Schools and clubs that teach feedback control need a palm-sized two-wheeled robot that balances itself on a desk. Learners program it, watch it fail and tune it. Its small computer, with screen and keys, must come off and work alone. The wheels must join the building bricks that classrooms already own. After the course the drive units go into learners' own builds in place of 9 g hobby servos, and their works should be visible.

It is used indoors on desks and smooth floors. Children will grip the wheels while they are driven. It is a low-priced product bought by the class set, so cost counts in every piece.

The maker produces electronic teaching kits. It has board assembly and test lines, a tool room and moulding presses, and suppliers for machining, sheet metal, castings, rubber, springs, cable sets, die cutting and packaging.

| Need | Target or limit |
|---|---|
| Volume | 10,000 a year |
| Mass, ready to run | 120 g at most |
| Height, standing | 105 mm at most |
| Footprint | 100 mm wide, 80 mm deep at most |
| Supply | 3.7 V lithium cell, changed without tools |
| Running time | 30 minutes or more |
| Speed on the level | 0.25 m/s or more |
| Push to recover from | 5° from balance |
| Torque of each drive, held fast | 0.12 N m or more |
| Wheel held by hand | no damage; power off within 1 s |
| Drive's seat in other builds | opening 23.5 × 12.8 mm; 2 mm screw holes 28 mm apart |
| Drive's output | 20-tooth servo spline, 4.8 mm across |
| Wheels | off and on by hand; 4.8 mm cross axle with 1.8 mm arms; 4.9 mm pin holes on an 8 mm grid |
| Computer | off with one simple tool; USB-C; four-pin sensor port, 2.0 mm pitch |

---

**What balancing asks, and what the servo seat asks**

At 120 g each tyre carries 0.12 × 9.81 / 2 = 0.59 N. With a friction coefficient of 1 and a 34 mm wheel radius, the tyre slips at 0.59 × 0.034 = 0.02 N m. Balancing can never use more than that. The 0.12 N m comes from the drives' second life, and it sets the gearing.

A small flat-sided brushed motor fits the servo opening: 10 mm across, 8 mm over its flats and 12 mm long. At 4.8 V it turns at 14,600 rpm unloaded and stalls at 1.22 mN m. With four gear meshes at about 0.9 each, 0.12 N m needs at least 0.12 / (0.00122 × 0.66) = 149:1. On 68 mm wheels, 0.25 m/s is 70 rpm, which allows at most 208:1. I take 176:1. That gives 83 rpm, 0.30 m/s and 1.22 × 176 × 0.66 = 142 mN m.

Three stages would each need about 5.6:1, or 7 teeth into 39. At module 0.4, which the slow end needs for strength, that wheel has a pitch diameter of 15.6 mm, and the opening is 12.8 mm. So there are four stages: 7:30 at module 0.3, 10:38 at module 0.25, then 7:23 twice at module 0.4. The last three all have centres 6.0 mm apart, so the gears stack alternately on two pins.

**Where the heavy things go**

The two drives stand back to back with 0.3 mm between them and their outputs on one line. The computer goes above them with its screen forward. The cell is a 16340, 16.4 mm across and 34 mm long. Laid crosswise between drives and computer it would keep the weight over the axle, but it would lift the top from 104.8 to about 121 mm. It therefore stands behind the computer. It weighs 18 g and its axis is 17 mm behind the axle, so it pulls the body's centre of gravity back. I estimate that centre at 28 mm above the axle and 7 mm behind it. The robot then balances leaning atan(7/28) = 14° forward, and the program must find that angle when it calibrates.

Something has to tie these together. A moulded frame with the circuit board on it is the obvious answer. The board's outline is 46 × 23 + 23.6 × 48.3 = 2,200 mm², and the same outline in 1.5 mm ABS adds 3.5 g and a mould. The mass estimate is already at the limit, so the 1.6 mm FR4 board is the frame, an inverted T. A 5 N press on the front button, 58 mm above the axle, bends it most at the row of eight header holes: 5 × 39.9 / 6.7 = 30 MPa, or 90 if the holes' edges treble it; FR4 bears over 300.

The drives' ears have their holes parallel to the axle, so screwing them to the board would take brackets. Instead each drive sits on a 14 × 20 mm foam tape pad, and a rubber band runs from its ears round the back of the board. The board's arm is 23 mm high, as is the case, so flush ends put the two shafts in line.

**Inside the drive**

The case has three ABS mouldings in clear blue, so that the works show: bottom cap, middle case and gear cover. Four 1.2 × 18 mm screws clamp them. The middle case holds the motor and both gear pins, so one moulding sets their centre distances.

The motor pinion is brass, turned and hobbed, because only about 0.3 mm of metal stands between its bore and its tooth roots. The first gear is PA6 and the next two are acetal. The output gear is glass-filled PA6, because with the wheel held its teeth take 0.142 / 0.0046 = 31 N. There is no clutch. A shunt under each motor bridge lets the microcontroller cut a stall after half a second.

The output gear turns on a 1.2 mm steel pin, and its 4.9 mm neck turns in the cover. The tyre's middle is about 12 mm outside that neck, so 0.59 N loads the neck with only about 2 N. With a wheel held, the 31 N at the teeth lasts only half a second, so plain bearings carry the load; whether the glass-filled neck wears the ABS needs a running test. The bearings' play lets the tyre rock by about 0.4 mm either way at its edge.

**Wheels that fit bricks**

The output has a servo spline and the hub must take a cross axle, so a PA6 adapter joins them, held by a 1.4 mm screw. The screw's head passes through the hub, so the wheel pulls off and the adapter stays. Small crush ribs on the cross make the grip; I estimate 30 to 50 N. The rim is ABS with four channel spokes. The tyre is natural rubber, pressed in a mould and stretched into a well in the rim.

**The computer and the wiring**

The computer is a 24.4 × 48 × 13.5 mm box of two polycarbonate shells with 1.2 mm walls. It has its own 120 mAh pouch cell, so it works alone. It slides down onto eight header pins that enter its socket by 6.5 mm, and two M2 screws through the board hold it. They sit above the cell holder, so the cell can stay in. The front button is a tongue of the shell, which saves a piece.

A converter steps the cell up to 4.8 V for the motors, so speed doesn't fade with charge. Each motor's two leads leave through a notch 0.15 mm shallower than the lead. This pinches them and relieves the solder joints. They then run round the case to a keyed plug behind the board. Both harnesses are alike, so either drive fits either side.

**Making and assembling 10,000**

Each moulded drive part is needed 20,000 times a year. At 30 s a shot in one cavity that is about 170 press hours, so moulds suit the volume and the maker's presses. They ask for draft on walls and bosses, and for gates sunk clear of the gears' thrust faces. The tape is die cut. Motors, pins, screws, bands, connectors, cells, switches and screen are bought.

Both boards are soldered and tested first. In each drive the motor goes in from behind; pins, gears and cover go on from the front; the cap and long screws close it. The drives are stuck on, banded and plugged in, then the computer is plugged on and screwed. Cell and wheels come last and are the first things off in service. A drive comes off by pulling its plug, unhooking its band and peeling the tape, which is then replaced.

**Check against the brief**

- Volume: suits the chosen processes. Cost: not costed.
- Mass: estimated just under 120 g, with almost no reserve; to be weighed. If it is over, the tyres must be lightened.
- Height: met standing, 104.8 mm upright and 104.3 mm at its balance angle. The margin is only 0.2 mm, and as the robot swings through 5° of lean the rear edge of the sensor port briefly reaches 105.1 mm. To cure that and leave room for tolerances, the computer must sit lower on the board.
- Footprint: met, 89 × 68 mm over the tyres.
- Supply: met; the 3.7 V cell clips in by hand.
- Running time: to be tested. Thirty minutes from 700 mAh allows a mean of 1.4 A. The computer takes about 0.3 A, and both motors stalled take 1.5 A.
- Speed: met by calculation. At 0.25 m/s each drive still has 0.142 × (1 − 0.25/0.296) = 0.022 N m.
- Push of 5°: to be tested. It needs a quick change of speed of about √(9.81 × 0.06) × 0.087 = 0.07 m/s, for an estimated pendulum length of 60 mm.
- Drive torque: 0.14 N m calculated, or 0.13 with the bridge's 1 ohm added to the motor's 9.6; to be tested.
- Held wheel: to be tested. I estimate the teeth at two thirds of their strength at most, and the cut-off depends on the program.
- Servo seat and spline: sizes met. The case is 23 × 12.4 mm, with 2 mm holes 28 mm apart and 20 teeth at 4.8 mm. The 1.1 mm leads leave at one end, where the opening has only 0.5 mm to spare, so the drive has to be tilted in, lead end first; that is to be tested, and if it jams the cap's end needs a groove.
- Wheels: axle and pin holes met, with a 4.8 mm cross, 1.8 mm arms and 4.9 mm holes 8 mm from the centre. The pin holes' counterbores are smaller and shallower than the brick standard's, so a pin's collar may stand proud; they must be cut to the standard's size. The pull-off force is to be tested.
- Computer: met; one hex key, and both ports, USB-C and four pins at 2.0 mm, face up.
- Falls while learners tune it: not shown; the shock on board and cell clips must be worked out and tested.

The weak spots are my own trades. The drives have far more torque than the tyres can use, and speed is what would help balance. There are no encoders, so the robot can drift while it stands. That stays open: add encoders, or ask the buyer what drift a desk allows. Backlash in the last mesh alone is 0.04 / 4.6 rad, or half a degree at the wheel. The tape sets the shafts' alignment, and pulling off a wheel loads it, so users should hold the drive as they pull. Even so, the tape must be shown to bear 50 / (14 × 20) = 0.18 MPa in shear, and the peel from a pull 6 mm in front of it, or the board needs stops.

design.py (build123d, millimetres) builds the pieces and their assembly, and ends with product, the parts list, where each made piece names the folder of its shop programs. Its other words: bodies: what moves as one, the first standing still; joins: how the copies of a body hold; joints: a tree, each at 0 in the pose drawn; holds_by: the pair that keeps a setting, or hand, or load; couples: gears, screws, belts and cables; followers: pushed along until they touch; rolls: how it runs on the floor; cables: drawn only; order: each copy with the way it comes from, and how far; show: about six seconds of the product at work; along: threaded on before the wire is fixed; in_place: wound, tied or threaded where it sits; limbs: a latch, tab or flap that bends as part of its piece; yearly: how many are made in a year; spec: the ratings, loads, sizes and flows of such a product; drives: what moves each axis; balances: it walks, flies, swims or balances. Part 1 of 2:

FILE: design.py
"""BalaC Plus: a two-wheeled self-balancing robot. An upright circuit board carries two 9 g gearmotors, a cell and a plug-on controller."""
import math

from build123d import *


DRAFT = 0.6  # on cases, ribs and bosses
LEAD_IN = 0.3  # on bores, seats and shaft ends

# ---- Wheels: z runs outward from the tyre's middle
TYRE_R = 34
TYRE_W = 13.4
TYRE_SHOULDER_R = 31.7
TYRE_STRETCH = 0.6  # the tyre's bore is this much under the rim
NOTCHES = 30  # on each shoulder, the two rows half a pitch apart
NOTCH_FLOOR_R = 31.5
NOTCH_W = (3.1, 4.4)  # at the centre rib, at the side wall
CENTRE_RIB_W = 3
BEAD_R, BEAD_H = 0.45, 0.12  # the mould's seam on the centre rib
TRACK = 75.6
RIM_R = 26.6
RIM_LIP_R = 25.2
RIM_INNER_R = 23.4
WELL_R = 25.1  # the tyre's bead lies in this well
WELL_W = (5.6, 11.2)  # at its floor, at its top
HUB_Z = (-5.9, 2.3)
HUB_BACK_Z = -4.4
SPOKE_Z = (-3.3, 1.9)
SPOKE_W = 4.6
SPOKE_WALL = 1
HUB_DRAFT = 1
HUB_BLEND = 0.8
SPOKE_FLOOR = 1.3
HUB_WAIST_R, HUB_WAIST_AT = 11, 13.2  # the hollow sweep between two bosses, and its centre
BOSS_D = (6.8, 7.2)  # the middle one, the four round it
BRICK_PITCH = 8  # building-brick standard: 4.9 pin holes on an 8 grid, 4.8 cross axle with 1.8 arms
PIN_HOLE_D = 4.9
PIN_SEAT_D, PIN_SEAT_DEPTH = 5.9, 0.4  # the counterbore is smaller and shallower than the standard's
CROSS_D, CROSS_ARM, CROSS_ROOT_R = 4.8, 1.8, 0.5
CROSS_PLAY, CROSS_GRIP, CROSS_GRIP_L = 0.04, 0.01, 5.6  # the hub's cross hole is free on the arms' flanks and tight across their tips, over this length
CRUSH_RIB = (0.5, 0.02)  # width and height on the tip of each arm; a wheel goes on and off with 30 to 50 N
HUB_WAIST_Z = HUB_Z[0] + 0.3 + CROSS_GRIP_L / 2  # the holes are narrowest here
WHEEL_TURN = (7, -11)  # left and right, one spline tooth apart
TREAD_TURN = (10.5, 7.4)

# ---- Gearmotor: z is the output axis from the cap's underside, x runs toward the motor; walls, screws and the sizes of what is inside
CASE_L, CASE_W, CASE_R = 23, 12.4, 0.8
CASE_WALL = 1
CASE_GAP = 0.3  # between the two caps
AXIS_FROM_END = 6.3
CASE_X = CASE_L / 2 - AXIS_FROM_END
CAP_TOP = 5.4
COVER_SEAM = 15.1
DECK_Z = (14.1, 15.5)
COVER_TOP, COVER_ROOF = 22.6, 1.15
DOME_TOP = 26.6
DOME_R = (6.05, 3.2)  # over the output gear, over the third pinion
EAR_Z = (16.4, 18.4)
EAR_SPAN, EAR_W = 32.4, 12
EAR_HOLE_D, EAR_HOLE_SPAN, EAR_SLOT_W = 2, 28, 1.2
CORNER_CUT = 3.1  # the cover's corners are filled this far for the screws, which leaves 0.2 round every gear
COVER_INSET, STEP_PLAY = 0.04, 0.02
CASE_SCREW_D, CASE_SCREW_L, CASE_SCREW_IN = 1.2, 18, 1.7
CASE_SCREW_SEAT = 1
CAP_CORNER = 4.5
CASE_SCREWS = [(CASE_X + i * (CASE_L / 2 - CASE_SCREW_IN), j * (CASE_W / 2 - CASE_SCREW_IN)) for i in (-1, 1) for j in (-1, 1)]
LEAD_D = 1.1
LEAD_NOTCH = (2 * LEAD_D + 0.3, LEAD_D - 0.15)  # it pinches the leads, which relieves their solder joints

# Spur stages from the motor out: module, pinion teeth, wheel teeth; 176 to 1 in all
STAGES = [(0.3, 7, 30), (0.25, 10, 38), (0.4, 7, 23), (0.4, 7, 23)]
# In modules: the shift, plus on the pinion and minus on the wheel, and how far the pinion's and the wheel's tips stand over the pitch circle
TOOTH_FORMS = [(0.45, 1.3, 0.6), (0.4, 1.35, 0.55), (0.45, 1.3, 0.55), (0.45, 1.3, 0.55)]  # contact ratios of 1.15 or more with the bores' play taken up
PRESSURE_ANGLE = 20
BACKLASH, TIP_CLEARANCE = 0.1, 0.15  # modules; half the backlash comes off each gear
PINION_CLEARANCES = (0.2, 0.25, 0.2, 0.2)  # modules; the wheels' tips keep more room, so that their corners pass the pinions' round roots
RATIOS = [wheel / pinion for _, pinion, wheel in STAGES]
CENTRES = [module * (pinion + wheel) / 2 for module, pinion, wheel in STAGES]
MIDDLE_X = CENTRES[3]
MOTOR_X = MIDDLE_X + CENTRES[0]
GEAR_Z = [(15.7, 16.7, 18.35), (17, 18.1, 20.85), (18.4, 20.6, 24.85)]  # underside, top of the wheel, top of the pinion
PINION_Z = (15.3, 17)
OUTPUT_Z = (20.9, 24.7, 25.1, 26.8, 29.9)  # underside, top of teeth, of shoulder, of neck, of spline
END_PLAY, TOP_PLAY = 0.05, 0.1  # under each gear, and between each stack and the cover
GEAR_PIN_D, GEAR_PIN_FOOT = 1.2, 11
GEAR_PIN_L = (14, 15)  # on the output axis, in the middle
GEAR_BORE = GEAR_PIN_D + 0.04
PIN_PRESS, SEAT_PLAY = 0.01, 0.02  # the pins are pressed into the middle case; the cover slips over the middle one, and the motor into its seat
GATE_R, GATE_DIMPLE = 3, (1.4, 0.2)  # each compound gear's gate is sunk, outside its thrust face
PINION_BORE = 1
KNURL_RIBS = 12  # a knurl grips whatever size the drill or the mould leaves
SHAFT_KNURL, PIN_KNURL = (1.1, 0.8), (1.28, 2.5)  # diameter and length, on the motor's shaft and on the foot of each gear pin
NECK_D, NECK_PLAY = 4.9, 0.07  # the steel of neck and bores is trimmed after the first shots, to 0.02
SPLINE_TEETH, SPLINE_D, SPLINE_ROOT_D = 20, 4.8, 4.3  # the output spline of 9 g servos
MOTOR_D, MOTOR_FLATS, MOTOR_L = 10, 8, 12
MOTOR_BOSS_D, MOTOR_BOSS_H, MOTOR_SHAFT_D = 3.8, 1, PINION_BORE + 0.01
ARMATURE_D = 6
MOTOR_BACK = DECK_Z[0] - MOTOR_L
MOTOR_LEDGE = MOTOR_BACK - 0.12  # so the motor never holds the cap open
MOTOR_TAG = (-4.7, 1.5, -0.4)  # tip of a solder tag, from the middle of the motor's back

# ---- Wheel adapter: z outward from its mouth; its socket and its cross
ADAPTER_D = 8
ADAPTER_MOUTH = 27  # on the gearmotor's z
SOCKET_DEPTH = OUTPUT_Z[4] - ADAPTER_MOUTH
ADAPTER_SHOULDER = TRACK / 2 + HUB_Z[0] - CASE_GAP / 2 - ADAPTER_MOUTH
CROSS_L = 6.4
ADAPTER_SCREW_D, ADAPTER_SCREW_L = 1.4, 12  # its head passes the hub's cross hole

# ---- Base board: x across as seen from behind, y up from the axle, z toward the rear; the switch, sockets and chips on its rear
BOARD_T = 1.6
TAPE_L, TAPE_W, TAPE_T = 20, 14, 0.5
TAPE_X = 15.6  # each pad lies under its band, which so presses the whole of it
BOARD_FRONT = CASE_W / 2 + TAPE_T
ARM_W = 46
STEM_W, STEM_TOP, STEM_R = 23.6, 65, 3
HEADER_PINS, HEADER_PITCH, HEADER_PIN_W = 8, 2.54, 0.64  # standard 2.54 mm header
HEADER_Y = 18.2
HEADER_XS = [(k - (HEADER_PINS - 1) / 2) * HEADER_PITCH for k in range(HEADER_PINS)]
HEADER_HOLE_D, HEADER_TAIL = 1, 0.3  # the tails are clipped short, clear of the cell
CELL_D, CELL_L, CELL_BUTTON = 16.4, 34, 0.8  # 16340
CELL_Y = 16.5
CELL_LIFT = 0.9
CELL_Z = CELL_LIFT + CELL_D / 2
HOLDER_W, HOLDER_H = 13, 14
HOLDER_END = 3
CONTACT_GAP, CONTACT_T, CONTACT_W, CONTACT_PRESS, CONTACT_FOOT = 1, 0.3, 3, 0.3, 3.6
MOTOR_SOCKETS = [(-8, 7.5), (8, 7.5)]  # right, left
MOTOR_SOCKET = (6, 3.6, 5)
MOTOR_PLUG = (4.6, 2.4, 5.4)
PLUG_PITCH, PLUG_FLOOR = 1.5, 1.4
SWITCH_AT = (-STEM_W / 2 + 2.4, 33.5)
SWITCH_BODY, SWITCH_TRAVEL = (2.6, 6.7, 1.4), 1.5
SWITCH_PEGS = [(SWITCH_AT[0] - 0.33, SWITCH_AT[1] + y) for y in (-1.5, 1.5)]
BAND_W, BAND_T = 4, 0.8

# ---- Controller: x across, y up from its socket end, z from its back to the screen; its back, its ends and all that is inside
STICK_W, STICK_L, STICK_T, STICK_R = 24.4, 48, 13.5, 3.2
STICK_Y = 22.8  # above the axle
SHELL_WALL, SHELL_DRAFT = 1.2, 1
SEAM_Z = 7.8
FRONT_EDGE_R, REAR_EDGE_R = 0.9, 1.5
ROOF_Z = STICK_T - SHELL_WALL
WINDOW_W, WINDOW_L, WINDOW_Y, WINDOW_FLARE, WINDOW_BLEND = 15.4, 25.2, 16.4, 12, 0.3
TONGUE_W, TONGUE_Y, TONGUE_R, TONGUE_SLOT = 14.6, (33.9, 42), 1.5, 0.5
FLEXURE_Y, FLEXURE_T, FLEXURE_RAMP = (40.3, 41.7), 0.5, 0.4  # the tongue's thin, springy root
TONGUE_ROOT, TONGUE_TURN = sum(FLEXURE_Y) / 2, 2.7
STEP_Y, STEP_Z = (40.8, 42), 3  # the back steps down at the port end
SNAP_YS, SNAP_W, SNAP_WINDOW = (8.1, 28.2), 4, (5.9, 6.8)
HOOK_X, HOOK_T, BARB = STICK_W / 2 - SHELL_WALL - 0.05, 1.1, 0.35  # the hooks are stiff, and the rear shell's unribbed sides spring over them: 8 N a hook, 1.3 % strain
MAIN_Z, MAIN_T = 5.2, 0.8  # main board
MAIN_TOP = MAIN_Z + MAIN_T
MAIN_W, MAIN_L, MAIN_R = 21.4, 45, 1.8
SIDE_SWITCH = (2.6, 4.5, 3.3)
PLUNGER_REACH, PLUNGER_Z = 2.05, 1.7  # from the switch's pegs, and over the board
KEY_FREE, KEY_TRAVEL = 0.1, 0.2  # each button moves this far before it meets its switch, and then this far with it
BUTTON_YS, BUTTON_Z = (15.9, 39.2), MAIN_TOP + PLUNGER_Z  # left: side button, right: power button; each is centred on its plunger
BUTTON_HOLE_W, BUTTON_HOLE_H, BUTTON_PLAY = 5, 6.2, 0.2
BUTTON_FLANGE, BUTTON_PIP = (6.4, 4.8, 0.8), 0.3
BUTTON_BACK_X, BUTTON_STOP_X = 10.1, 9.55  # the flange's back; the guides and the main board's edge stop it here, with the key still in the wall
BUTTON_GUIDE_W = BUTTON_FLANGE[0] + BUTTON_PLAY
SIDE_SWITCH_X = BUTTON_BACK_X - BUTTON_PIP - KEY_FREE - PLUNGER_REACH
SIDE_PEG_Y = 2.125
SIDE_PEGS = [(side * SIDE_SWITCH_X, y + end * SIDE_PEG_Y) for side, y in zip((-1, 1), BUTTON_YS) for end in (-1, 1)]
FRONT_SWITCH_Y, FRONT_SWITCH_H = 35.3, 1.9
SHELL_SCREWS = [(-8.6, 44.4), (8.6, 44.4)]
SHELL_SCREW_D, SHELL_SCREW_L = 1.6, 8
INSERTS = [(-8, 38), (8, 38)]
INSERT_D, INSERT_L = 3, 3
MOUNT_SCREW_D, MOUNT_SCREW_L = 2, 4  # M2, through the base board into the inserts
MOUNT_HOLE_D = 2.4
SCREEN = (17.6, 31, 1.6)
SCREEN_Y = 17.5
SCREEN_SOCKET, SCREEN_SOCKET_Y = (6, 3.8, 1), 21.4  # for an 8-way flat cable of 0.5 pitch, its mouth toward the header
SCREEN_PLUG, SCREEN_PLUG_IN = (4.5, 3.5, 0.3), 2
USB = (8.94, 7.35, 3.26)  # USB Type-C receptacle, mouth 8.34 x 2.56
USB_Y = STICK_L - 0.3 - USB[1] / 2
USB_PEGS = [(x, USB_Y - 2.605) for x in (-2.89, 2.89)]
USB_STAKES = [(x, y, length) for x in (-4.32, 4.32) for y, length in ((-3.105, 1.1), (1.075, 0.8))]  # from its middle; they are soldered in plated slots
PORT = (12, 7, 5)  # Grove HY2.0, four pins at 2 mm
PORT_Y = STICK_L - PORT[1] / 2
SOCKET = (20.4, 8.5, 2.5)
SOCKET_Y = 1.8
SOCKET_Z = MAIN_Z - SOCKET[2] / 2
SOCKET_SLOT = (19.4, 1.6)
PIN_DEPTH = 6.5
HEADER_RISE = STICK_Y + SOCKET_Y + PIN_DEPTH - HEADER_Y  # pushed home on the pins' tips, the controller has its inserts over the screw holes
POUCH, POUCH_Y = (20, 22, 3.5), 22.6  # taped to the main board's back, with room to swell
POUCH_SOCKET, POUCH_SOCKET_AT = (4.3, 4.2, 1.4), (-1, 36.8)
POUCH_PLUG, POUCH_PITCH, POUCH_LEAD_D = (3.3, 3.2, 1.1), 1.2, 0.6
BUZZER, BUZZER_AT = (4, 4, 2), (0.6, 5.4)
MAGNET_D, MAGNET_H, MAGNET_Y = 4, 1.5, 37.5
VENTS = (-6, 0, 6)  # for the lamp and infrared emitter, the buzzer and the microphone


# ---------------------------------------------------------------- sketches

def level(z):
    return Plane.XY.offset(z)


def plate(width, length, radius, z, x=0, y=0):
    """A rectangle with round corners at height z."""
    with BuildSketch(level(z)) as sketch:
        with Locations((x, y)):
            Rectangle(width, length)
        if radius:
            fillet(sketch.vertices(), radius)
    return sketch.sketch


def discs(diameter, z, places=((0, 0),)):
    with BuildSketch(level(z)) as sketch:
        with Locations(*places):
            Circle(diameter / 2)
    return sketch.sketch


def polar(radius, degrees):
    return radius * math.cos(math.radians(degrees)), radius * math.sin(math.radians(degrees))


def lead_in(diameter, z, way, places=((0, 0),)):
    """Chamfers the mouths of holes that run upward from z (way 1), or downward (way -1)."""
    extrude(discs(diameter + 2 * LEAD_IN, z, places), amount=way * LEAD_IN, taper=45, mode=Mode.SUBTRACT)


def teeth(module, count, shift, addendum, dedendum, z, gap_inward):
    """Involute teeth with full round roots at height z, with a tooth on +x, or with a gap on -x."""
    angle = math.radians(PRESSURE_ANGLE)
    pitch_r = module * count / 2
    base_r = pitch_r * math.cos(angle)
    root_r, tip_r = pitch_r - module * dedendum, pitch_r + module * addendum
    thickness = module * (math.pi / 2 + 2 * shift * math.tan(angle) - BACKLASH / 2)

    def roll(r):
        return math.acos(min(1, base_r / r))

    def half(r):
        return thickness / (2 * pitch_r) + math.tan(angle) - angle - math.tan(roll(r)) + roll(r)

    def floor(r):
        """How deep a round root reaches if it leaves the flanks at r."""
        gap = math.pi / count - half(r)
        return r * (math.cos(gap) - math.sin(gap) * (1 - math.sin(gap + roll(r))) / math.cos(gap + roll(r)))

    form_r = min((root_r + module * k / 200 for k in range(200)), key=lambda r: abs(floor(r) - root_r))
    flank = (form_r, (form_r + tip_r) / 2, tip_r)
    halves = [math.degrees(half(r)) for r in flank]
    step = 360 / count
    with BuildSketch(level(z)) as sketch:
        with BuildLine():
            for k in range(count):
                middle = k * step + (180 + step / 2 if gap_inward else 0)
                for side in (-1, 1):
                    ThreePointArc(*[polar(r, middle + side * a) for r, a in zip(flank, halves)])
                ThreePointArc(*[polar(tip_r, middle + side * halves[2]) for side in (-1, 0, 1)])
                ThreePointArc(polar(form_r, middle + halves[0]), polar(root_r, middle + step / 2), polar(form_r, middle + step - halves[0]))
        make_face()
    return sketch.sketch


def pinion_teeth(stage, z, gap_inward):
    (module, count, _), (shift, own, mate) = STAGES[stage], TOOTH_FORMS[stage]
    return teeth(module, count, shift, own, mate + PINION_CLEARANCES[stage], z, gap_inward)


def wheel_teeth(stage, z, gap_inward):
    (module, _, count), (shift, mate, own) = STAGES[stage], TOOTH_FORMS[stage]
    return teeth(module, count, -shift, own, mate + TIP_CLEARANCE, z, gap_inward)


def spline(z, turn=0, play=0):
    step = 360 / SPLINE_TEETH
    corners = ((SPLINE_ROOT_D, -0.4), (SPLINE_D, -0.1), (SPLINE_D, 0.1), (SPLINE_ROOT_D, 0.4))
    with BuildSketch(level(z)) as sketch:
        Polygon(*[polar((d + play) / 2, turn + (k + part) * step) for k in range(SPLINE_TEETH) for d, part in corners], align=None)
    return sketch.sketch


def knurl(diameter, shaft, z):
    with BuildSketch(level(z)) as sketch:
        Polygon(*[polar((diameter, shaft - 0.02)[k % 2] / 2, k * 180 / KNURL_RIBS) for k in range(2 * KNURL_RIBS)], align=None)
    return sketch.sketch


def cross(z, play=0, across=CROSS_D):
    """The building-brick cross axle."""
    with BuildSketch(level(z)) as sketch:
        for turn in (0, 90):
            Rectangle(2 * CROSS_D, CROSS_ARM + play, rotation=turn)
        fillet(sketch.vertices().filter_by(lambda v: math.hypot(v.X, v.Y) < CROSS_ARM), CROSS_ROOT_R)
        Circle(across / 2, mode=Mode.INTERSECT)
    return sketch.sketch


def hub_plate(z, inset=0):
    """The star between the four pin bosses."""
    centres = [(i * HUB_WAIST_AT, j * HUB_WAIST_AT) for i, j in ((1, 1), (-1, 1), (-1, -1), (1, -1))]
    with BuildSketch(level(z)) as sketch:
        Polygon(*[point for k, centre in enumerate(centres) for point in (polar(BRICK_PITCH, 90 * k), centre)], align=None)
        with Locations(*centres):
            Circle(HUB_WAIST_R + inset, mode=Mode.SUBTRACT)
    return sketch.sketch


def spokes(z, width, start):
    """Four bars from the radius start into the rim's wall."""
    end = RIM_INNER_R + 0.8
    with BuildSketch(level(z)) as sketch:
        with PolarLocations((start + end) / 2, 4):
            Rectangle(end - start, width)
    return sketch.sketch


def case_room(z, inset=0, corner=0):
    """The inside of the gearmotor's case; its corners are cut off, or else rounded about the screws."""
    with BuildSketch(level(z)) as sketch:
        with Locations((CASE_X, 0)):
            Rectangle(CASE_L - 2 * (CASE_WALL + inset), CASE_W - 2 * (CASE_WALL + inset))
        if corner:
            chamfer(sketch.vertices(), corner)
        else:
            fillet(sketch.vertices(), 0.5)
    return sketch.sketch


def pocket(outline, depth, taper=DRAFT, radius=0.3):
    """A moulded hollow with a rounded floor."""
    with BuildPart() as hollow:
        extrude(outline, amount=depth, taper=taper)
        fillet(hollow.faces().sort_by(Axis.Z)[-1 if depth > 0 else 0].edges(), radius)
    return hollow.part


def stick_outline(z, inset=0):
    return plate(STICK_W - 2 * inset, STICK_L - 2 * inset, STICK_R - inset, z, y=STICK_L / 2)


def rim_seat(less=0):
    """The line on which tyre and rim meet, as (radius, z)."""
    half = [(RIM_R, TYRE_W / 2), (RIM_R - less, WELL_W[1] / 2), (WELL_R - less, WELL_W[0] / 2)]
    return half + [(r, -z) for r, z in reversed(half)]


# ---------------------------------------------------------------- wheels

def make_tyre():
    with BuildPart() as tyre:
        with BuildSketch(Plane.XZ):
            with BuildLine():
                Polyline((TYRE_SHOULDER_R, TYRE_W / 2), *rim_seat(TYRE_STRETCH), (TYRE_SHOULDER_R, -TYRE_W / 2))
                ThreePointArc((TYRE_SHOULDER_R, -TYRE_W / 2), (TYRE_R - BEAD_H, 0), (TYRE_SHOULDER_R, TYRE_W / 2))
            make_face()
            with Locations((TYRE_R - BEAD_R, 0)):
                Circle(BEAD_R)
        revolve(axis=Axis.Z)
        for side, turn in ((-1, 0), (1, 180 / NOTCHES)):
            angles = [turn + k * 360 / NOTCHES for k in range(NOTCHES)]
            floors = [Plane(origin=polar(NOTCH_FLOOR_R, a), x_dir=polar(1, a + 90), z_dir=polar(1, a)) for a in angles]
            with BuildSketch(*floors) as notch:
                with Locations((0, side * CENTRE_RIB_W / 2)):
                    length = (TYRE_W - CENTRE_RIB_W) / 2 + 0.2
                    Polygon(*[(-side * i * NOTCH_W[j] / 2, side * j * length) for i, j in ((1, 0), (-1, 0), (-1, 1), (1, 1))], align=None)
                fillet(notch.vertices().filter_by(lambda v: abs(v.Y) < CENTRE_RIB_W), 0.5)
            extrude(amount=TYRE_R - NOTCH_FLOOR_R + 1, mode=Mode.SUBTRACT)
    return tyre.part


def make_rim():
    inner, outer = HUB_Z
    back, face = SPOKE_Z
    floor = HUB_BACK_Z + SPOKE_FLOOR
    holes = [polar(BRICK_PITCH, 90 * k) for k in range(4)]
    with BuildPart() as rim:
        # Spokes: channels that open outward
        extrude(spokes(face, SPOKE_W, BRICK_PITCH), amount=back - face, taper=2 * DRAFT)
        fillet(rim.edges().group_by(Axis.Z)[0].filter_by(lambda e: e.length > 2 * SPOKE_W), 0.5)
        channels = extrude(spokes(face, SPOKE_W - 2 * SPOKE_WALL, BRICK_PITCH + 2), amount=back + SPOKE_FLOOR - face, taper=2 * DRAFT, mode=Mode.SUBTRACT)
        # Felloe with the well for the tyre
        with BuildSketch(Plane.XZ):
            Polygon(*rim_seat(), (RIM_LIP_R, -TYRE_W / 2), (RIM_INNER_R + 0.15, back - 0.2), (RIM_INNER_R, face), (RIM_LIP_R, TYRE_W / 2), align=None)
        revolve(axis=Axis.Z)
        # Hub: a hollow star and five bosses, tied by ribs
        with BuildPart() as star:
            extrude(hub_plate(face), amount=HUB_BACK_Z - face, taper=DRAFT)
            fillet(star.faces().sort_by(Axis.Z)[0].edges().filter_by(GeomType.CIRCLE), HUB_BLEND)
        pockets = extrude(hub_plate(face, SPOKE_WALL), amount=floor - face, taper=DRAFT, mode=Mode.SUBTRACT)
        for end in HUB_Z:
            extrude(discs(BOSS_D[0], floor), amount=end - floor, taper=HUB_DRAFT)
        for end in HUB_Z:
            extrude(discs(BOSS_D[1], face, holes), amount=end - face, taper=HUB_DRAFT)
        # Toward the pockets the four bosses lean the other way
        outward = extrude(discs(BOSS_D[1] + 0.2, floor, holes), amount=face - floor, taper=HUB_DRAFT, mode=Mode.PRIVATE)
        for hollow in (pockets, channels):
            add(outward & hollow)
        for width, length in ((1.6, BRICK_PITCH + 2), (BRICK_PITCH + 2, 1.6)):
            for end in (face, inner + 0.4):
                extrude(plate(width, length, 0, floor), amount=end - floor, taper=DRAFT)
        for end in HUB_Z:
            extrude(discs(PIN_HOLE_D, HUB_WAIST_Z, holes), amount=end - HUB_WAIST_Z, taper=-0.8, mode=Mode.SUBTRACT)
        extrude(discs(PIN_SEAT_D, outer, holes), amount=-PIN_SEAT_DEPTH, mode=Mode.SUBTRACT)
        extrude(cross(inner, CROSS_PLAY, CROSS_D - CROSS_GRIP), amount=outer - inner, mode=Mode.SUBTRACT)
        extrude(cross(inner, 0.4, CROSS_D + 0.4), amount=LEAD_IN, mode=Mode.SUBTRACT)  # lead-in
        extrude(cross(outer, 0.2, CROSS_D + 0.2), amount=HUB_WAIST_Z + CROSS_GRIP_L / 2 - outer, mode=Mode.SUBTRACT)
    return rim.part


def make_wheel_adapter():
    tip = ADAPTER_SHOULDER + CROSS_L
    with BuildPart() as adapter:
        extrude(discs(ADAPTER_D, ADAPTER_SHOULDER), amount=-ADAPTER_SHOULDER, taper=DRAFT)
        extrude(cross(ADAPTER_SHOULDER), amount=CROSS_L)
        with BuildSketch(level(ADAPTER_SHOULDER)):
            with PolarLocations(CROSS_D / 2 + CRUSH_RIB[1] - CRUSH_RIB[0] / 2, 4):
                Circle(CRUSH_RIB[0] / 2)
        extrude(amount=CROSS_L)
        with BuildSketch(Plane.XZ):  # lead-in on the cross
            Polygon((CROSS_D / 2 - 0.4, tip), (CROSS_D / 2 + 0.1, tip - 0.5), (CROSS_D / 2 + 0.1, tip), align=None)
        revolve(axis=Axis.Z, mode=Mode.SUBTRACT)
        extrude(spline(0, play=0.02), amount=SOCKET_DEPTH, mode=Mode.SUBTRACT)
        extrude(discs(3.3, SOCKET_DEPTH), amount=0.2, mode=Mode.SUBTRACT)  # clears the gate scar on the spline's end
        extrude(discs(SPLINE_D + 0.6, 0), amount=0.25, taper=45, mode=Mode.SUBTRACT)
        extrude(discs(ADAPTER_SCREW_D + 0.1, 0), amount=tip, mode=Mode.SUBTRACT)
    return adapter.part


# ---------------------------------------------------------------- gearmotor

def make_bottom_cap():
    with BuildPart() as cap:
        extrude(plate(CASE_L, CASE_W, CASE_R, CAP_TOP, CASE_X), amount=-CAP_TOP, taper=DRAFT)
        fillet(cap.faces().sort_by(Axis.Z)[0].edges(), 0.4)
        extrude(case_room(CAP_TOP), amount=MOTOR_LEDGE - CAP_TOP, taper=DRAFT, mode=Mode.SUBTRACT)
        # The corners stay higher, over the screw heads; they keep the motor in its pocket
        extrude(case_room(MOTOR_LEDGE, 0.05, CAP_CORNER), amount=CASE_WALL - MOTOR_LEDGE, mode=Mode.SUBTRACT)
        # Ribs that stand into the middle case and locate the cap
        for x in (0.5, 5):
            for side in (-1, 1):
                y = side * (CASE_W / 2 - CASE_WALL - 0.6)
                extrude(plate(1.3, 1.5, 0, CASE_WALL, x, y + side * 0.1), amount=CAP_TOP - CASE_WALL, taper=DRAFT)
                extrude(plate(1.1, 1.1, 0, CAP_TOP, x, y), amount=1, taper=4)
        extrude(discs(CASE_SCREW_D + 0.1, 0, CASE_SCREWS), amount=MOTOR_LEDGE, mode=Mode.SUBTRACT)
        for x, y in CASE_SCREWS:  # seats for the heads, open at the corners
            extrude(plate(4, 4, 1.25, 0, x + math.copysign(0.75, x), y + math.copysign(0.75, y)), amount=CASE_SCREW_SEAT, mode=Mode.SUBTRACT)
        extrude(plate(3, LEAD_NOTCH[0], 0, CAP_TOP, -AXIS_FROM_END), amount=-LEAD_NOTCH[1], mode=Mode.SUBTRACT)
    return cap.part


def make_middle_case():
    under, top = DECK_Z
    pins = [(0, 0), (MIDDLE_X, 0)]
    pads = [GEAR_Z[1][0] - END_PLAY, GEAR_Z[0][0] - END_PLAY]
    with BuildPart() as case:
        extrude(plate(CASE_L, CASE_W, CASE_R, CAP_TOP, CASE_X), amount=COVER_SEAM - CAP_TOP, taper=DRAFT)
        extrude(case_room(COVER_SEAM, COVER_INSET + STEP_PLAY, CORNER_CUT), amount=top - COVER_SEAM, taper=10)  # the step that locates the cover
        add(pocket(case_room(CAP_TOP), under - CAP_TOP), mode=Mode.SUBTRACT)
        # The motor's flats lie between this wall and the case's end
        extrude(plate(1.1, CASE_W - CASE_WALL, 0, under, MOTOR_X - MOTOR_FLATS / 2 - 0.57), amount=-4, taper=DRAFT)
        # Seats of the two gear pins, which reach up to the gears' thrust pads
        extrude(discs(3.15, under, pins), amount=GEAR_PIN_FOOT - CASE_WALL - under, taper=DRAFT)
        extrude(discs(2.8, top, pins[1:]), amount=pads[1] - top)
        with BuildSketch(level(top)):  # this one leaves room for the first gear
            Circle(1.6)
            with Locations(pins[1]):
                Circle(4.9, mode=Mode.SUBTRACT)
        extrude(amount=pads[0] - top)
        for pin, pad in zip(pins, pads):
            extrude(discs(GEAR_PIN_D - PIN_PRESS, GEAR_PIN_FOOT, [pin]), amount=pad - GEAR_PIN_FOOT, mode=Mode.SUBTRACT)
            lead_in(GEAR_PIN_D - PIN_PRESS, pad, -1, [pin])
        extrude(discs(MOTOR_BOSS_D + SEAT_PLAY, under, [(MOTOR_X, 0)]), amount=top - under, mode=Mode.SUBTRACT)
        lead_in(MOTOR_BOSS_D + SEAT_PLAY, under, 1, [(MOTOR_X, 0)])
        # The corners of the walls and a funnel lead each long screw into its hole
        extrude(discs(CASE_SCREW_D + 0.1, under, CASE_SCREWS), amount=top - under, mode=Mode.SUBTRACT)
        funnels = extrude(discs(CASE_SCREW_D + 0.1 + 4 * LEAD_IN, under - LEAD_IN, CASE_SCREWS), amount=2 * LEAD_IN, taper=45, mode=Mode.PRIVATE)
        add(funnels & extrude(case_room(CAP_TOP), amount=top - CAP_TOP, taper=DRAFT, mode=Mode.PRIVATE), mode=Mode.SUBTRACT)
    return case.part


def make_gear_cover():
    ceiling, dome_ceiling = COVER_TOP - COVER_ROOF, DOME_TOP - COVER_ROOF
    with BuildPart() as cover:
        outline = plate(CASE_L, CASE_W, CASE_R, EAR_Z[0], CASE_X)
        extrude(outline, amount=COVER_SEAM - EAR_Z[0], taper=DRAFT)
        extrude(outline, amount=COVER_TOP - EAR_Z[0], taper=DRAFT)
        fillet(cover.faces().sort_by(Axis.Z)[-1].edges(), 0.3)
        for radius, x in zip(DOME_R, (0, MIDDLE_X)):
            with BuildPart() as dome:
                extrude(discs(2 * radius, ceiling, [(x, 0)]), amount=DOME_TOP - ceiling, taper=1)
                fillet(dome.faces().sort_by(Axis.Z)[-1].edges(), 0.3)
        extrude(plate(EAR_SPAN, EAR_W, 0.5, EAR_Z[0], CASE_X), amount=EAR_Z[1] - EAR_Z[0], taper=1)
        with BuildSketch(level(EAR_Z[0])):
            with Locations((CASE_X, 0)):
                with GridLocations(EAR_HOLE_SPAN, 0, 2, 1):
                    Circle(EAR_HOLE_D / 2)
                with GridLocations(EAR_SPAN, 0, 2, 1):
                    Rectangle(EAR_SPAN - EAR_HOLE_SPAN, EAR_SLOT_W)
        extrude(amount=EAR_Z[1] - EAR_Z[0], mode=Mode.SUBTRACT)
        extrude(case_room(COVER_SEAM, COVER_INSET, CORNER_CUT), amount=ceiling - COVER_SEAM, taper=DRAFT, mode=Mode.SUBTRACT)
        for radius, x in zip(DOME_R, (0, MIDDLE_X)):
            add(pocket(discs(2 * (radius - CASE_WALL), ceiling, [(x, 0)]), dome_ceiling - ceiling), mode=Mode.SUBTRACT)
        # The output bearing and the seat of the middle pin
        extrude(discs(NECK_D + 2, dome_ceiling), amount=OUTPUT_Z[2] + TOP_PLAY - dome_ceiling)
        extrude(discs(NECK_D + NECK_PLAY, ceiling), amount=DOME_TOP - ceiling, mode=Mode.SUBTRACT)
        lead_in(NECK_D + NECK_PLAY, OUTPUT_Z[2] + TOP_PLAY, 1)
        seat = GEAR_Z[2][2] + TOP_PLAY
        extrude(discs(2 * DOME_R[1] - 1.6, dome_ceiling, [(MIDDLE_X + 0.3, 0)]), amount=seat - dome_ceiling)
        extrude(discs(GEAR_PIN_D + SEAT_PLAY, seat, [(MIDDLE_X, 0)]), amount=GEAR_PIN_FOOT + GEAR_PIN_L[1] + TOP_PLAY - seat, mode=Mode.SUBTRACT)
        lead_in(GEAR_PIN_D + SEAT_PLAY, seat, 1, [(MIDDLE_X, 0)])
        extrude(discs(1, COVER_SEAM, CASE_SCREWS), amount=CASE_SCREW_SEAT + CASE_SCREW_L + 0.6 - COVER_SEAM, taper=0.8, mode=Mode.SUBTRACT)
        lead_in(0.9, COVER_SEAM, 1, CASE_SCREWS)
    return cover.part


def make_motor_pinion():
    with BuildPart() as pinion:
        extrude(pinion_teeth(0, 0, True), amount=PINION_Z[1] - PINION_Z[0])
        Hole(PINION_BORE / 2)
    return pinion.part


def compound_gear(stage, on_middle_pin):
    """The wheel of one stage, with the pinion of the next on top of it."""
    under, wheel_top, pinion_top = GEAR_Z[stage]
    with BuildPart() as gear:
        extrude(wheel_teeth(stage, 0, stage == 2), amount=wheel_top - under)
        extrude(pinion_teeth(stage + 1, wheel_top - under, on_middle_pin), amount=pinion_top - wheel_top)
        Hole(GEAR_BORE / 2)
        lead_in(GEAR_BORE, 0, 1)
        extrude(discs(GATE_DIMPLE[0], 0, [(GATE_R, 0)]), amount=GATE_DIMPLE[1], taper=15, mode=Mode.SUBTRACT)
    return gear.part


def make_first_gear():
    return compound_gear(0, True)


def make_second_gear():
    return compound_gear(1, False)


def make_third_gear():
    return compound_gear(2, True)


def make_output_gear():
    _, teeth_top, shoulder, neck, top = (z - OUTPUT_Z[0] for z in OUTPUT_Z)
    with BuildPart() as gear:
        extrude(wheel_teeth(3, 0, False), amount=teeth_top)
        extrude(discs(NECK_D + 1.6, teeth_top), amount=shoulder - teeth_top)
        extrude(discs(NECK_D, shoulder), amount=neck - shoulder)
        extrude(spline(neck, WHEEL_TURN[0]), amount=top - neck)
        with BuildSketch(Plane.XZ):  # lead-in on the spline
            Polygon((SPLINE_D / 2 - LEAD_IN, top), (SPLINE_D / 2 + 0.1, top - LEAD_IN - 0.1), (SPLINE_D / 2 + 0.1, top), align=None)
        revolve(axis=Axis.Z, mode=Mode.SUBTRACT)
        with BuildSketch():  # cored from below
            Circle(2.9)
            Circle(1.7, mode=Mode.SUBTRACT)
        extrude(amount=2.2, mode=Mode.SUBTRACT)
        extrude(discs(GEAR_BORE, 0), amount=GEAR_PIN_FOOT + GEAR_PIN_L[0] + TOP_PLAY - OUTPUT_Z[0], mode=Mode.SUBTRACT)
        lead_in(GEAR_BORE, 0, 1)
        extrude(discs(0.8 * ADAPTER_SCREW_D, top), amount=-4.3, mode=Mode.SUBTRACT)
    return gear.part


def make_motor_can():
    with BuildPart() as can:
        with BuildSketch():
            Circle(MOTOR_D / 2)
            Rectangle(MOTOR_FLATS, MOTOR_D, mode=Mode.INTERSECT)
        extrude(amount=MOTOR_L)
        chamfer(can.faces().sort_by(Axis.Z)[-1].edges(), 0.4)
        extrude(discs(MOTOR_BOSS_D, MOTOR_L), amount=MOTOR_BOSS_H)
        for side in (-1, 1):
            extrude(plate(2, 0.9, 0, 0, MOTOR_TAG[0] + 1, side * MOTOR_TAG[1]), amount=1.5 * MOTOR_TAG[2])
        extrude(discs(MOTOR_SHAFT_D + 0.04, 1), amount=MOTOR_L, mode=Mode.SUBTRACT)
        extrude(discs(ARMATURE_D + 0.4, 2), amount=MOTOR_L - 3, mode=Mode.SUBTRACT)
    return can.part


def make_motor_rotor():
    with BuildPart() as rotor:
        extrude(discs(MOTOR_SHAFT_D, 1.05), amount=PINION_Z[1] - MOTOR_BACK - 1.05)
        chamfer(rotor.faces().sort_by(Axis.Z)[-1].edges(), 0.1)
        extrude(knurl(SHAFT_KNURL[0], MOTOR_SHAFT_D, PINION_Z[0] - MOTOR_BACK), amount=SHAFT_KNURL[1])
        extrude(discs(ARMATURE_D, 2.1), amount=MOTOR_L - 3.2)
    return rotor.part


def make_tape_pad():
    with BuildPart() as pad:
        extrude(plate(TAPE_W, TAPE_L, 1, 0), amount=TAPE_T)
    return pad.part


def make_rubber_band():
    """Hooked over both ears; its two strands twist flat and pass behind the board. x runs along the case, y to the rear, z along the axle."""
    end, ear = CASE_L / 2, (EAR_Z[1] - EAR_Z[0]) / 2
    hook_y, back_y = -EAR_W / 2 + 0.75, BOARD_FRONT + BOARD_T
    with BuildPart() as band:
        for y, twist in ((hook_y, 90), (-2.5, 72), (0.5, 40), (3.5, 15), (BOARD_FRONT, 0)):
            along, up = polar(1, twist)
            with BuildSketch(Plane.XZ.offset(-y)):
                with Locations((end + (BAND_W * up + BAND_T * along) / 2, ear + (BAND_W * along + BAND_T * up) / 2)):
                    Rectangle(BAND_T, BAND_W, rotation=-twist)
        loft()
        with BuildSketch(level(ear)) as back:  # round the board's edge and down its rear
            Polygon((0, back_y), (end, back_y), (end, BOARD_FRONT), (end + BAND_T, BOARD_FRONT), (end + BAND_T, back_y + BAND_T), (0, back_y + BAND_T), align=None)
            fillet(back.vertices().group_by(Axis.X)[-1].sort_by(Axis.Y)[-1], BAND_T)
        extrude(amount=BAND_W)
        mirror(about=Plane.XY)
        with BuildSketch(Plane.YZ.offset(end)):
            with Locations((hook_y, 0)):
                Circle(ear + BAND_T)
                Circle(ear, mode=Mode.SUBTRACT)
                Rectangle(4, 4, align=(Align.MIN, Align.CENTER), mode=Mode.SUBTRACT)
        extrude(amount=BAND_W)
        mirror(about=Plane.YZ)
    return band.part


# ---------------------------------------------------------------- base board and what it carries

def make_base_board():
    with BuildPart() as board:
        with BuildSketch() as outline:
            with Locations((0, CASE_X)):
                RectangleRounded(ARM_W, CASE_L, 0.5)
            Rectangle(STEM_W, STEM_TOP, align=(Align.CENTER, Align.MIN))
            fillet(outline.vertices().group_by(Axis.Y)[-1], STEM_R)
            fillet(outline.vertices().filter_by(lambda v: abs(v.X) < STEM_W / 2 + 0.1 and v.Y < CASE_L), 0.7)
        extrude(amount=BOARD_T)
        for diameter, places in ((HEADER_HOLE_D, [(x, HEADER_Y) for x in HEADER_XS]), (MOUNT_HOLE_D, [(x, STICK_Y + y) for x, y in INSERTS]), (0.9, SWITCH_PEGS)):
            extrude(discs(diameter, 0, places), amount=BOARD_T, mode=Mode.SUBTRACT)
    return board.part


def make_header_bar():
    with BuildPart() as bar:
        with BuildSketch():
            with Locations(*[(x, 0) for x in HEADER_XS]):
                RectangleRounded(HEADER_PITCH, HEADER_PITCH, 0.4)
                Rectangle(HEADER_PIN_W, HEADER_PIN_W, mode=Mode.SUBTRACT)
        extrude(amount=-2.5)
    return bar.part


def make_header_pin():
    half, tail = HEADER_PIN_W / 2, BOARD_T + HEADER_TAIL
    with BuildPart() as pin:
        with BuildSketch(Plane.YZ) as side:
            Polygon((-half, tail), (-half, -SOCKET_Z - half), (HEADER_RISE, -SOCKET_Z - half), (HEADER_RISE, half - SOCKET_Z), (half, half - SOCKET_Z), (half, tail), align=None)
            corners = side.vertices().filter_by(lambda v: v.X < 1 and v.Y < 0).sort_by(Axis.X)
            fillet(corners[1], 0.3)
            fillet(corners[0], 0.3 + HEADER_PIN_W)
        extrude(amount=half, both=True)
        chamfer(pin.faces().sort_by(Axis.Y)[-1].edges(), 0.2)
    return pin.part


def make_cell():
    with BuildPart() as cell:
        extrude(discs(CELL_D, 0), amount=CELL_L - CELL_BUTTON)
        fillet(cell.edges(), 0.7)
        extrude(discs(6, CELL_L - CELL_BUTTON), amount=CELL_BUTTON)
    return cell.part


def make_cell_holder():
    """Two end walls, two rails under the cell and a pair of jaws; y = 0 at the cell's foot."""
    with BuildPart() as holder:
        for y, depth in ((-CONTACT_GAP, HOLDER_END), (CELL_L + CONTACT_GAP, -HOLDER_END)):
            with BuildSketch(Plane.XZ.offset(-y)) as wall:
                Rectangle(HOLDER_W, HOLDER_H, align=(Align.CENTER, Align.MIN))
                fillet(wall.vertices().group_by(Axis.Y)[-1], 1)
                Rectangle(CONTACT_W, 2 * CONTACT_T, mode=Mode.SUBTRACT)
            extrude(amount=depth)
        for side in (-1, 1):
            extrude(plate(1.2, CELL_L + 2 * CONTACT_GAP, 0, 0, side * 2 * HEADER_PITCH, CELL_L / 2), amount=2.2)
        with BuildSketch(Plane.XZ):
            with Locations((0, CELL_Z)):
                Circle(CELL_D / 2 + 1)
                Circle(CELL_D / 2, mode=Mode.SUBTRACT)
            with Locations((0, 1.2)):
                Rectangle(2 * CELL_D, CELL_Z + 1.6, align=(Align.CENTER, Align.MIN), mode=Mode.INTERSECT)
        extrude(amount=-4)
    return holder.part


def make_cell_contact():
    """A bowed leaf on the end wall's face y = 0, with its solder foot on the board."""
    reach = CONTACT_GAP + CONTACT_PRESS
    with BuildPart() as contact:
        with BuildSketch(Plane.YZ):
            spine = [(0, CONTACT_T), (0, 3), (reach - CONTACT_T, CELL_Z - 1), (reach - CONTACT_T, CELL_Z + 1), (0, HOLDER_H - 0.5)]
            Polygon((CONTACT_T, 0), *[(y + CONTACT_T, z) for y, z in spine[1:]], *reversed(spine), (-CONTACT_FOOT, CONTACT_T), (-CONTACT_FOOT, 0), align=None)
        extrude(amount=CONTACT_W / 2, both=True)
    return contact.part


def make_motor_socket():
    with BuildPart() as socket:
        extrude(plate(*MOTOR_SOCKET[:2], 0, 0), amount=MOTOR_SOCKET[2])
        extrude(plate(MOTOR_PLUG[0] - 0.04, MOTOR_PLUG[1] - 0.04, 0, PLUG_FLOOR), amount=MOTOR_SOCKET[2], mode=Mode.SUBTRACT)
        extrude(plate(1.1, 1.5, 0, PLUG_FLOOR, y=MOTOR_PLUG[1] / 2), amount=MOTOR_SOCKET[2], mode=Mode.SUBTRACT)  # keyway
    return socket.part


def make_motor_plug():
    with BuildPart() as plug:
        extrude(plate(*MOTOR_PLUG[:2], 0, 0), amount=MOTOR_PLUG[2])
        chamfer(plug.faces().sort_by(Axis.Z)[0].edges(), 0.3)
        extrude(plate(1, 1, 0, 0.3, y=MOTOR_PLUG[1] / 2), amount=MOTOR_PLUG[2] - 0.3)  # key
        extrude(discs(LEAD_D + 0.1, MOTOR_PLUG[2], [(-PLUG_PITCH / 2, 0), (PLUG_PITCH / 2, 0)]), amount=-1, mode=Mode.SUBTRACT)
    return plug.part


def make_power_switch():
    with BuildPart() as switch:
        extrude(plate(*SWITCH_BODY[:2], 0, 0, -0.3), amount=SWITCH_BODY[2])
        extrude(plate(1.4, 2.4 + SWITCH_TRAVEL, 0, 0.25, -0.6), amount=0.9, mode=Mode.SUBTRACT)
        extrude(plate(1, 1.4 + SWITCH_TRAVEL, 0, 0.25, -1.5), amount=0.9, mode=Mode.SUBTRACT)
    return switch.part


def make_power_lever():
    with BuildPart() as lever:
        extrude(plate(1.3, 2.4, 0, 0.3, -0.6), amount=0.8)
        extrude(plate(2, 1.3, 0, 0.3, -2.2), amount=0.8)
    return lever.part


# ---------------------------------------------------------------- controller

def button_openings(way):
    """The notches for the two side keys, from the seam toward the screen (way 1) or the back (way -1)."""
    with BuildPart() as notches:
        for side, y in zip((-1, 1), BUTTON_YS):
            extrude(plate(2 * SHELL_WALL + 1.4, BUTTON_HOLE_W, 0, SEAM_Z, side * STICK_W / 2, y), amount=BUTTON_Z + way * BUTTON_HOLE_H / 2 - SEAM_Z, taper=DRAFT)
    return notches.part


def flexure_relief():
    """What is taken from under the tongue's root; it runs out in blended ramps."""
    with BuildPart() as relief:
        with BuildSketch(Plane.YZ) as side:
            thin = STICK_T - FLEXURE_T
            Polygon((FLEXURE_Y[0] - FLEXURE_RAMP, ROOF_Z), (FLEXURE_Y[1] + FLEXURE_RAMP, ROOF_Z), (FLEXURE_Y[1], thin), (FLEXURE_Y[0], thin), align=None)
            fillet(side.vertices().group_by(Axis.Y)[-1], FLEXURE_RAMP)
        extrude(amount=TONGUE_W / 2, both=True)
    return relief.part

def make_front_shell():
    guide_x = SCREEN[0] / 2 + 0.1
    with BuildPart() as shell:
        extrude(stick_outline(SEAM_Z), amount=STICK_T - SEAM_Z, taper=SHELL_DRAFT)
        fillet(shell.faces().sort_by(Axis.Z)[-1].edges(), FRONT_EDGE_R)
        extrude(stick_outline(SEAM_Z, SHELL_WALL), amount=ROOF_Z - SEAM_Z, taper=SHELL_DRAFT, mode=Mode.SUBTRACT)
        flare = 2 * SHELL_WALL * math.tan(math.radians(WINDOW_FLARE))
        extrude(plate(WINDOW_W + flare, WINDOW_L + flare, 0.4, STICK_T, y=WINDOW_Y), amount=-SHELL_WALL, taper=WINDOW_FLARE, mode=Mode.SUBTRACT)
        fillet(shell.faces().sort_by(Axis.Z)[-1].inner_wires()[0].edges(), WINDOW_BLEND)
        # The front button is a tongue of the wall, with a post that bears on its switch
        with BuildSketch(level(ROOF_Z)):
            with Locations((0, TONGUE_Y[0])):
                Rectangle(TONGUE_W + 2, TONGUE_Y[1] - TONGUE_Y[0], align=(Align.CENTER, Align.MIN))
            with Locations((0, TONGUE_Y[0] + STICK_L / 2)):
                RectangleRounded(TONGUE_W + TONGUE_SLOT, STICK_L, TONGUE_R, mode=Mode.INTERSECT)
                RectangleRounded(TONGUE_W - TONGUE_SLOT, STICK_L - 2 * TONGUE_SLOT, TONGUE_R, mode=Mode.SUBTRACT)
            with Locations((0, TONGUE_Y[1])):
                with GridLocations(TONGUE_W, 0, 2, 1):
                    Circle(TONGUE_SLOT / 2)
        extrude(amount=SHELL_WALL, mode=Mode.SUBTRACT)
        add(flexure_relief(), mode=Mode.SUBTRACT)
        extrude(discs(1.5, ROOF_Z, [(0, FRONT_SWITCH_Y)]), amount=MAIN_TOP + FRONT_SWITCH_H + KEY_FREE - ROOF_Z, taper=DRAFT)
        for side, button_y in zip((-1, 1), BUTTON_YS):
            for y in SNAP_YS:  # hooks, ramped to go in and to be prised out; their tips also hold the main board down
                with BuildSketch(Plane.XZ.offset(-y)):
                    catch = SNAP_WINDOW[1] - 0.05
                    hook = [(-HOOK_T - 0.1, ROOF_Z), (-HOOK_T, MAIN_TOP), (0, MAIN_TOP), (BARB, catch - 0.35), (BARB, catch - 0.25), (0, catch), (0, SEAM_Z), (BARB, SEAM_Z), (BARB, ROOF_Z)]
                    Polygon(*[(side * (HOOK_X + x), z) for x, z in hook[::side]], align=None)
                extrude(amount=SNAP_W / 2 - 0.2, both=True)
            for y in (4.2, 23):  # ribs that centre the screen
                extrude(plate(2.6, 1.25, 0, ROOF_Z, side * (guide_x + 1.3), y), amount=-SCREEN[2], taper=3)
            for end in (-1, 1):  # angled guides take each key's flange and stop it
                near, web = BUTTON_GUIDE_W / 2 - 0.7, BUTTON_GUIDE_W / 2
                guide = [(guide_x, near), (BUTTON_STOP_X, near), (BUTTON_STOP_X, web), (HOOK_X + BARB, web), (HOOK_X + BARB, web + SHELL_WALL), (guide_x, web + SHELL_WALL)]
                with BuildSketch(level(ROOF_Z)):
                    Polygon(*[(side * x, button_y + end * y) for x, y in guide[::side * end]], align=None)
                extrude(amount=SEAM_Z - ROOF_Z, taper=DRAFT)
        # Screw bosses, tied to the corners
        extrude(discs(3.6, ROOF_Z, SHELL_SCREWS), amount=MAIN_TOP - ROOF_Z, taper=DRAFT)
        for x, y in SHELL_SCREWS:
            extrude(plate(3, 3, 1.4, ROOF_Z, x + math.copysign(1.1, x), y + 1.1), amount=SEAM_Z - ROOF_Z, taper=DRAFT)
        x, y = SHELL_SCREWS[1]  # this one is joined fully to the wall and to the power key's guide
        extrude(plate(2, 2, 0, ROOF_Z, x + 2, y), amount=SEAM_Z - ROOF_Z, taper=DRAFT)
        extrude(discs(1.35, MAIN_TOP, SHELL_SCREWS), amount=STEP_Z + SHELL_SCREW_L + 0.7 - MAIN_TOP, mode=Mode.SUBTRACT)
        add(button_openings(1), mode=Mode.SUBTRACT)
        extrude(plate(PORT[0], SHELL_WALL, 0, SEAM_Z, y=STICK_L - SHELL_WALL / 2), amount=MAIN_Z + 0.1 - SEAM_Z)  # closes the gap beside the USB-C socket
        with BuildSketch(Plane.XZ.offset(-STICK_L)):
            with Locations((0, MAIN_TOP + USB[2] / 2)):
                SlotOverall(USB[0] + 0.3, USB[2] + 0.3)
                Rectangle(USB[0] + 0.3, 3, align=(Align.CENTER, Align.MAX))
        extrude(amount=SHELL_WALL + 0.2, mode=Mode.SUBTRACT)
        for x in VENTS:
            extrude(plate(2, 3, 0, SEAM_Z, x), amount=1, taper=3, mode=Mode.SUBTRACT)
    return shell.part


def back_step(lift):
    """What is cut from the back at the port end, seen from the side; lift moves it inward."""
    with BuildSketch(Plane.YZ) as cut:
        Polygon((STEP_Y[0] - lift, -1), (STICK_L + 1, -1), (STICK_L + 1, STEP_Z + lift), (STEP_Y[1] - 0.7 * lift, STEP_Z + lift), (STEP_Y[0] - lift, 0.3 * lift), align=None)
    return cut.sketch


def rear_room():
    with BuildPart() as room:
        extrude(stick_outline(SEAM_Z, SHELL_WALL), amount=SHELL_WALL - SEAM_Z, taper=SHELL_DRAFT)
        fillet(room.faces().sort_by(Axis.Z)[0].edges(), 0.5)
        for y in SNAP_YS:  # a lead-in for each barb
            extrude(plate(STICK_W - 2 * (SHELL_WALL - LEAD_IN), SNAP_W + 1, 0, SEAM_Z, y=y), amount=-0.8, taper=30)
        extrude(back_step(SHELL_WALL), amount=STICK_W, both=True, mode=Mode.SUBTRACT)
        extrude(plate(PORT[0] + 0.3, 4, 0, SHELL_WALL, y=STEP_Y[0]), amount=STEP_Z + 1, taper=-DRAFT)  # the port itself closes the step
    return room.part


def make_rear_shell():
    room = rear_room()
    with BuildPart() as shell:
        extrude(stick_outline(SEAM_Z), amount=-SEAM_Z, taper=SHELL_DRAFT)
        fillet(shell.faces().sort_by(Axis.Z)[0].edges(), REAR_EDGE_R)
        extrude(back_step(0), amount=STICK_W, both=True, mode=Mode.SUBTRACT)
        add(room, mode=Mode.SUBTRACT)
        # Bosses for the inserts and the screws, and ledges: the main board lies on all of them
        extrude(discs(5.3, SHELL_WALL, INSERTS), amount=MAIN_Z - SHELL_WALL, taper=DRAFT)
        for x, y in INSERTS:
            extrude(plate(2, 3.4, 0, SHELL_WALL, math.copysign(10.2, x), y), amount=MAIN_Z - SHELL_WALL, taper=DRAFT)
        extrude(discs(INSERT_D, 0, INSERTS), amount=INSERT_L + 1, mode=Mode.SUBTRACT)
        extrude(discs(4, STEP_Z + SHELL_WALL, SHELL_SCREWS), amount=MAIN_Z - STEP_Z - SHELL_WALL)
        extrude(discs(SHELL_SCREW_D + 0.2, STEP_Z, SHELL_SCREWS), amount=MAIN_Z - STEP_Z, mode=Mode.SUBTRACT)
        for side in (-1, 1):
            extrude(plate(1.2, 1.2, 0, SHELL_WALL, side * (POUCH[0] / 2 + 0.75), 21), amount=MAIN_Z - SHELL_WALL, taper=DRAFT)
            extrude(plate(1.2, 6, 0, SHELL_WALL, side * 7, SOCKET_Y + SOCKET[1] / 2), amount=MAIN_Z - SOCKET[2] - SHELL_WALL, taper=DRAFT)  # under the pin socket
            for y in SNAP_YS:
                extrude(plate(2 * SHELL_WALL + 0.4, SNAP_W, 0, SNAP_WINDOW[0], side * STICK_W / 2, y), amount=SNAP_WINDOW[1] - SNAP_WINDOW[0], mode=Mode.SUBTRACT)
        add(button_openings(-1), mode=Mode.SUBTRACT)
        with BuildSketch(Plane.XZ):
            with Locations((0, SOCKET_Z)):
                RectangleRounded(*SOCKET_SLOT, 0.4)
        extrude(amount=-SHELL_WALL - 0.4, mode=Mode.SUBTRACT)
        # The four-pin port and the USB-C socket look out of the top end
        extrude(plate(PORT[0] + 0.3, PORT[1] + 4.2, 0, SEAM_Z, y=PORT_Y + 2), amount=-SEAM_Z - 1, taper=-DRAFT, mode=Mode.SUBTRACT)
    return shell.part


def button(proud, bar):
    """A captive key: z points out of the shell's side from its flange's back, y toward the screen from its middle."""
    width, height = BUTTON_HOLE_W - 2 * BUTTON_PLAY, BUTTON_HOLE_H - 2 * BUTTON_PLAY
    face = STICK_W / 2 + proud - BUTTON_BACK_X
    with BuildPart() as key:
        extrude(plate(*BUTTON_FLANGE[:2], 0, 0), amount=BUTTON_FLANGE[2])
        chamfer(key.edges().group_by(Axis.Z)[0].filter_by(Axis.X), LEAD_IN)
        extrude(discs(2.4, 0), amount=-BUTTON_PIP, taper=45)
        extrude(plate(width, height, 0.4, BUTTON_FLANGE[2]), amount=face - bar - BUTTON_FLANGE[2])
        if bar:
            extrude(plate(width - 0.5, 2.6, 0.4, face - bar), amount=bar, taper=15)
        fillet(key.faces().sort_by(Axis.Z)[-1].edges(), 0.2)
    return key.part


def make_side_button():
    return button(proud=0.2, bar=0.6)


def make_power_button():
    return button(proud=0.4, bar=0)


def make_main_board():
    with BuildPart() as board:
        extrude(plate(MAIN_W, MAIN_L, MAIN_R, 0, y=STICK_L / 2), amount=MAIN_T)
        for side, y in zip((-1, 1), BUTTON_YS):
            extrude(plate(4, BUTTON_GUIDE_W + 0.8, 0.5, 0, side * (BUTTON_STOP_X + 2), y), amount=MAIN_T, mode=Mode.SUBTRACT)
        for diameter, places in ((SHELL_SCREW_D + 0.2, SHELL_SCREWS), (0.65, USB_PEGS), (0.9, SIDE_PEGS)):
            extrude(discs(diameter, 0, places), amount=MAIN_T, mode=Mode.SUBTRACT)
        with BuildSketch():
            for x, y, length in USB_STAKES:
                with Locations((x, USB_Y + y)):
                    SlotCenterToCenter(length, 0.6, rotation=90)
        extrude(amount=MAIN_T, mode=Mode.SUBTRACT)
    return board.part


def make_screen():
    with BuildPart() as screen:
        extrude(plate(*SCREEN[:2], 0, 0), amount=-SCREEN[2])
    return screen.part


def make_screen_socket():
    """Its mouth is at y = 0."""
    with BuildPart() as socket:
        extrude(plate(*SCREEN_SOCKET[:2], 0, 0, y=SCREEN_SOCKET[1] / 2), amount=SCREEN_SOCKET[2])
        with BuildSketch(Plane.XZ):
            with Locations((0, SCREEN_SOCKET[2] / 2)):
                Rectangle(SCREEN_PLUG[0] - 0.02, SCREEN_PLUG[2] - 0.02)
        extrude(amount=-SCREEN_PLUG_IN, mode=Mode.SUBTRACT)
    return socket.part


def make_screen_plug():
    with BuildPart() as plug:
        extrude(plate(*SCREEN_PLUG[:2], 0, SCREEN_SOCKET[2] / 2, y=SCREEN_PLUG_IN - SCREEN_PLUG[1] / 2), amount=SCREEN_PLUG[2] / 2, both=True)
        chamfer(plug.edges().filter_by(Axis.Z).group_by(Axis.Y)[-1], LEAD_IN)
    return plug.part


def make_usb_socket():
    with BuildPart() as usb:
        with BuildSketch(Plane.XZ.offset(-USB[1] / 2)):
            with Locations((0, USB[2] / 2)):
                SlotOverall(USB[0], USB[2])
        extrude(amount=USB[1])
        for x, y, length in USB_STAKES:
            extrude(plate(0.28, length, 0, USB[2] / 2, x, y), amount=-USB[2] / 2 - 0.6)
        with BuildSketch(Plane.XZ.offset(-USB[1] / 2)):
            with Locations((0, USB[2] / 2)):
                SlotOverall(8.34, 2.56)
                Rectangle(6.69, 0.7, mode=Mode.SUBTRACT)
        extrude(amount=6.2, mode=Mode.SUBTRACT)
    return usb.part


def make_four_pin_port():
    with BuildPart() as port:
        extrude(plate(*PORT[:2], 0, 0), amount=-PORT[2])
        with BuildSketch(Plane.XZ.offset(-PORT[1] / 2)):
            with Locations((0, -PORT[2] / 2)):
                Rectangle(PORT[0] - 1.8, PORT[2] - 1.6)
                with GridLocations(2, 0, 4, 1):
                    Rectangle(0.5, 0.5, mode=Mode.SUBTRACT)
        extrude(amount=5.5, mode=Mode.SUBTRACT)
        extrude(plate(6, 6, 0, -PORT[2], y=PORT[1] / 2), amount=1, mode=Mode.SUBTRACT)
    return port.part


def make_pin_socket():
    with BuildPart() as socket:
        extrude(plate(*SOCKET[:2], 0, 0, y=SOCKET[1] / 2), amount=-SOCKET[2])
        with BuildSketch(Plane.XZ):
            with Locations(*[(x, -SOCKET[2] / 2) for x in HEADER_XS]):
                Rectangle(HEADER_PIN_W, HEADER_PIN_W)
        extrude(amount=-PIN_DEPTH, mode=Mode.SUBTRACT)
        chamfer([edge for mouth in socket.faces().sort_by(Axis.Y)[0].inner_wires() for edge in mouth.edges()], 0.4)
    return socket.part


def make_side_switch():
    """Its two pegs stand on x = 0."""
    with BuildPart() as switch:
        extrude(plate(*SIDE_SWITCH[:2], 0, 0), amount=SIDE_SWITCH[2])
        extrude(plate(2 * (1 + KEY_TRAVEL), 2.06, 0, PLUNGER_Z, SIDE_SWITCH[0] / 2), amount=0.48, both=True, mode=Mode.SUBTRACT)
    return switch.part


def make_side_plunger():
    back = SIDE_SWITCH[0] / 2 - 1
    with BuildPart() as plunger:
        extrude(plate(PLUNGER_REACH - back, 2, 0, PLUNGER_Z, (PLUNGER_REACH + back) / 2), amount=0.45, both=True)
    return plunger.part


def make_front_switch():
    with BuildPart() as switch:
        extrude(plate(4.2, 2.8, 0, 0), amount=1.4)
        extrude(discs(1.9, 0.8 - KEY_TRAVEL), amount=1, mode=Mode.SUBTRACT)
    return switch.part


def make_front_plunger():
    with BuildPart() as plunger:
        extrude(discs(1.8, 0.8), amount=FRONT_SWITCH_H - 0.8)
    return plunger.part


def make_buzzer():
    with BuildPart() as buzzer:
        extrude(plate(*BUZZER[:2], 0.4, 0), amount=BUZZER[2])
        extrude(discs(0.8, BUZZER[2]), amount=-0.6, mode=Mode.SUBTRACT)
    return buzzer.part


def make_pouch_cell():
    with BuildPart() as pouch:
        extrude(plate(*POUCH[:2], 0, 0), amount=POUCH[2])
        fillet(pouch.edges().filter_by(Axis.Y), 1)
    return pouch.part
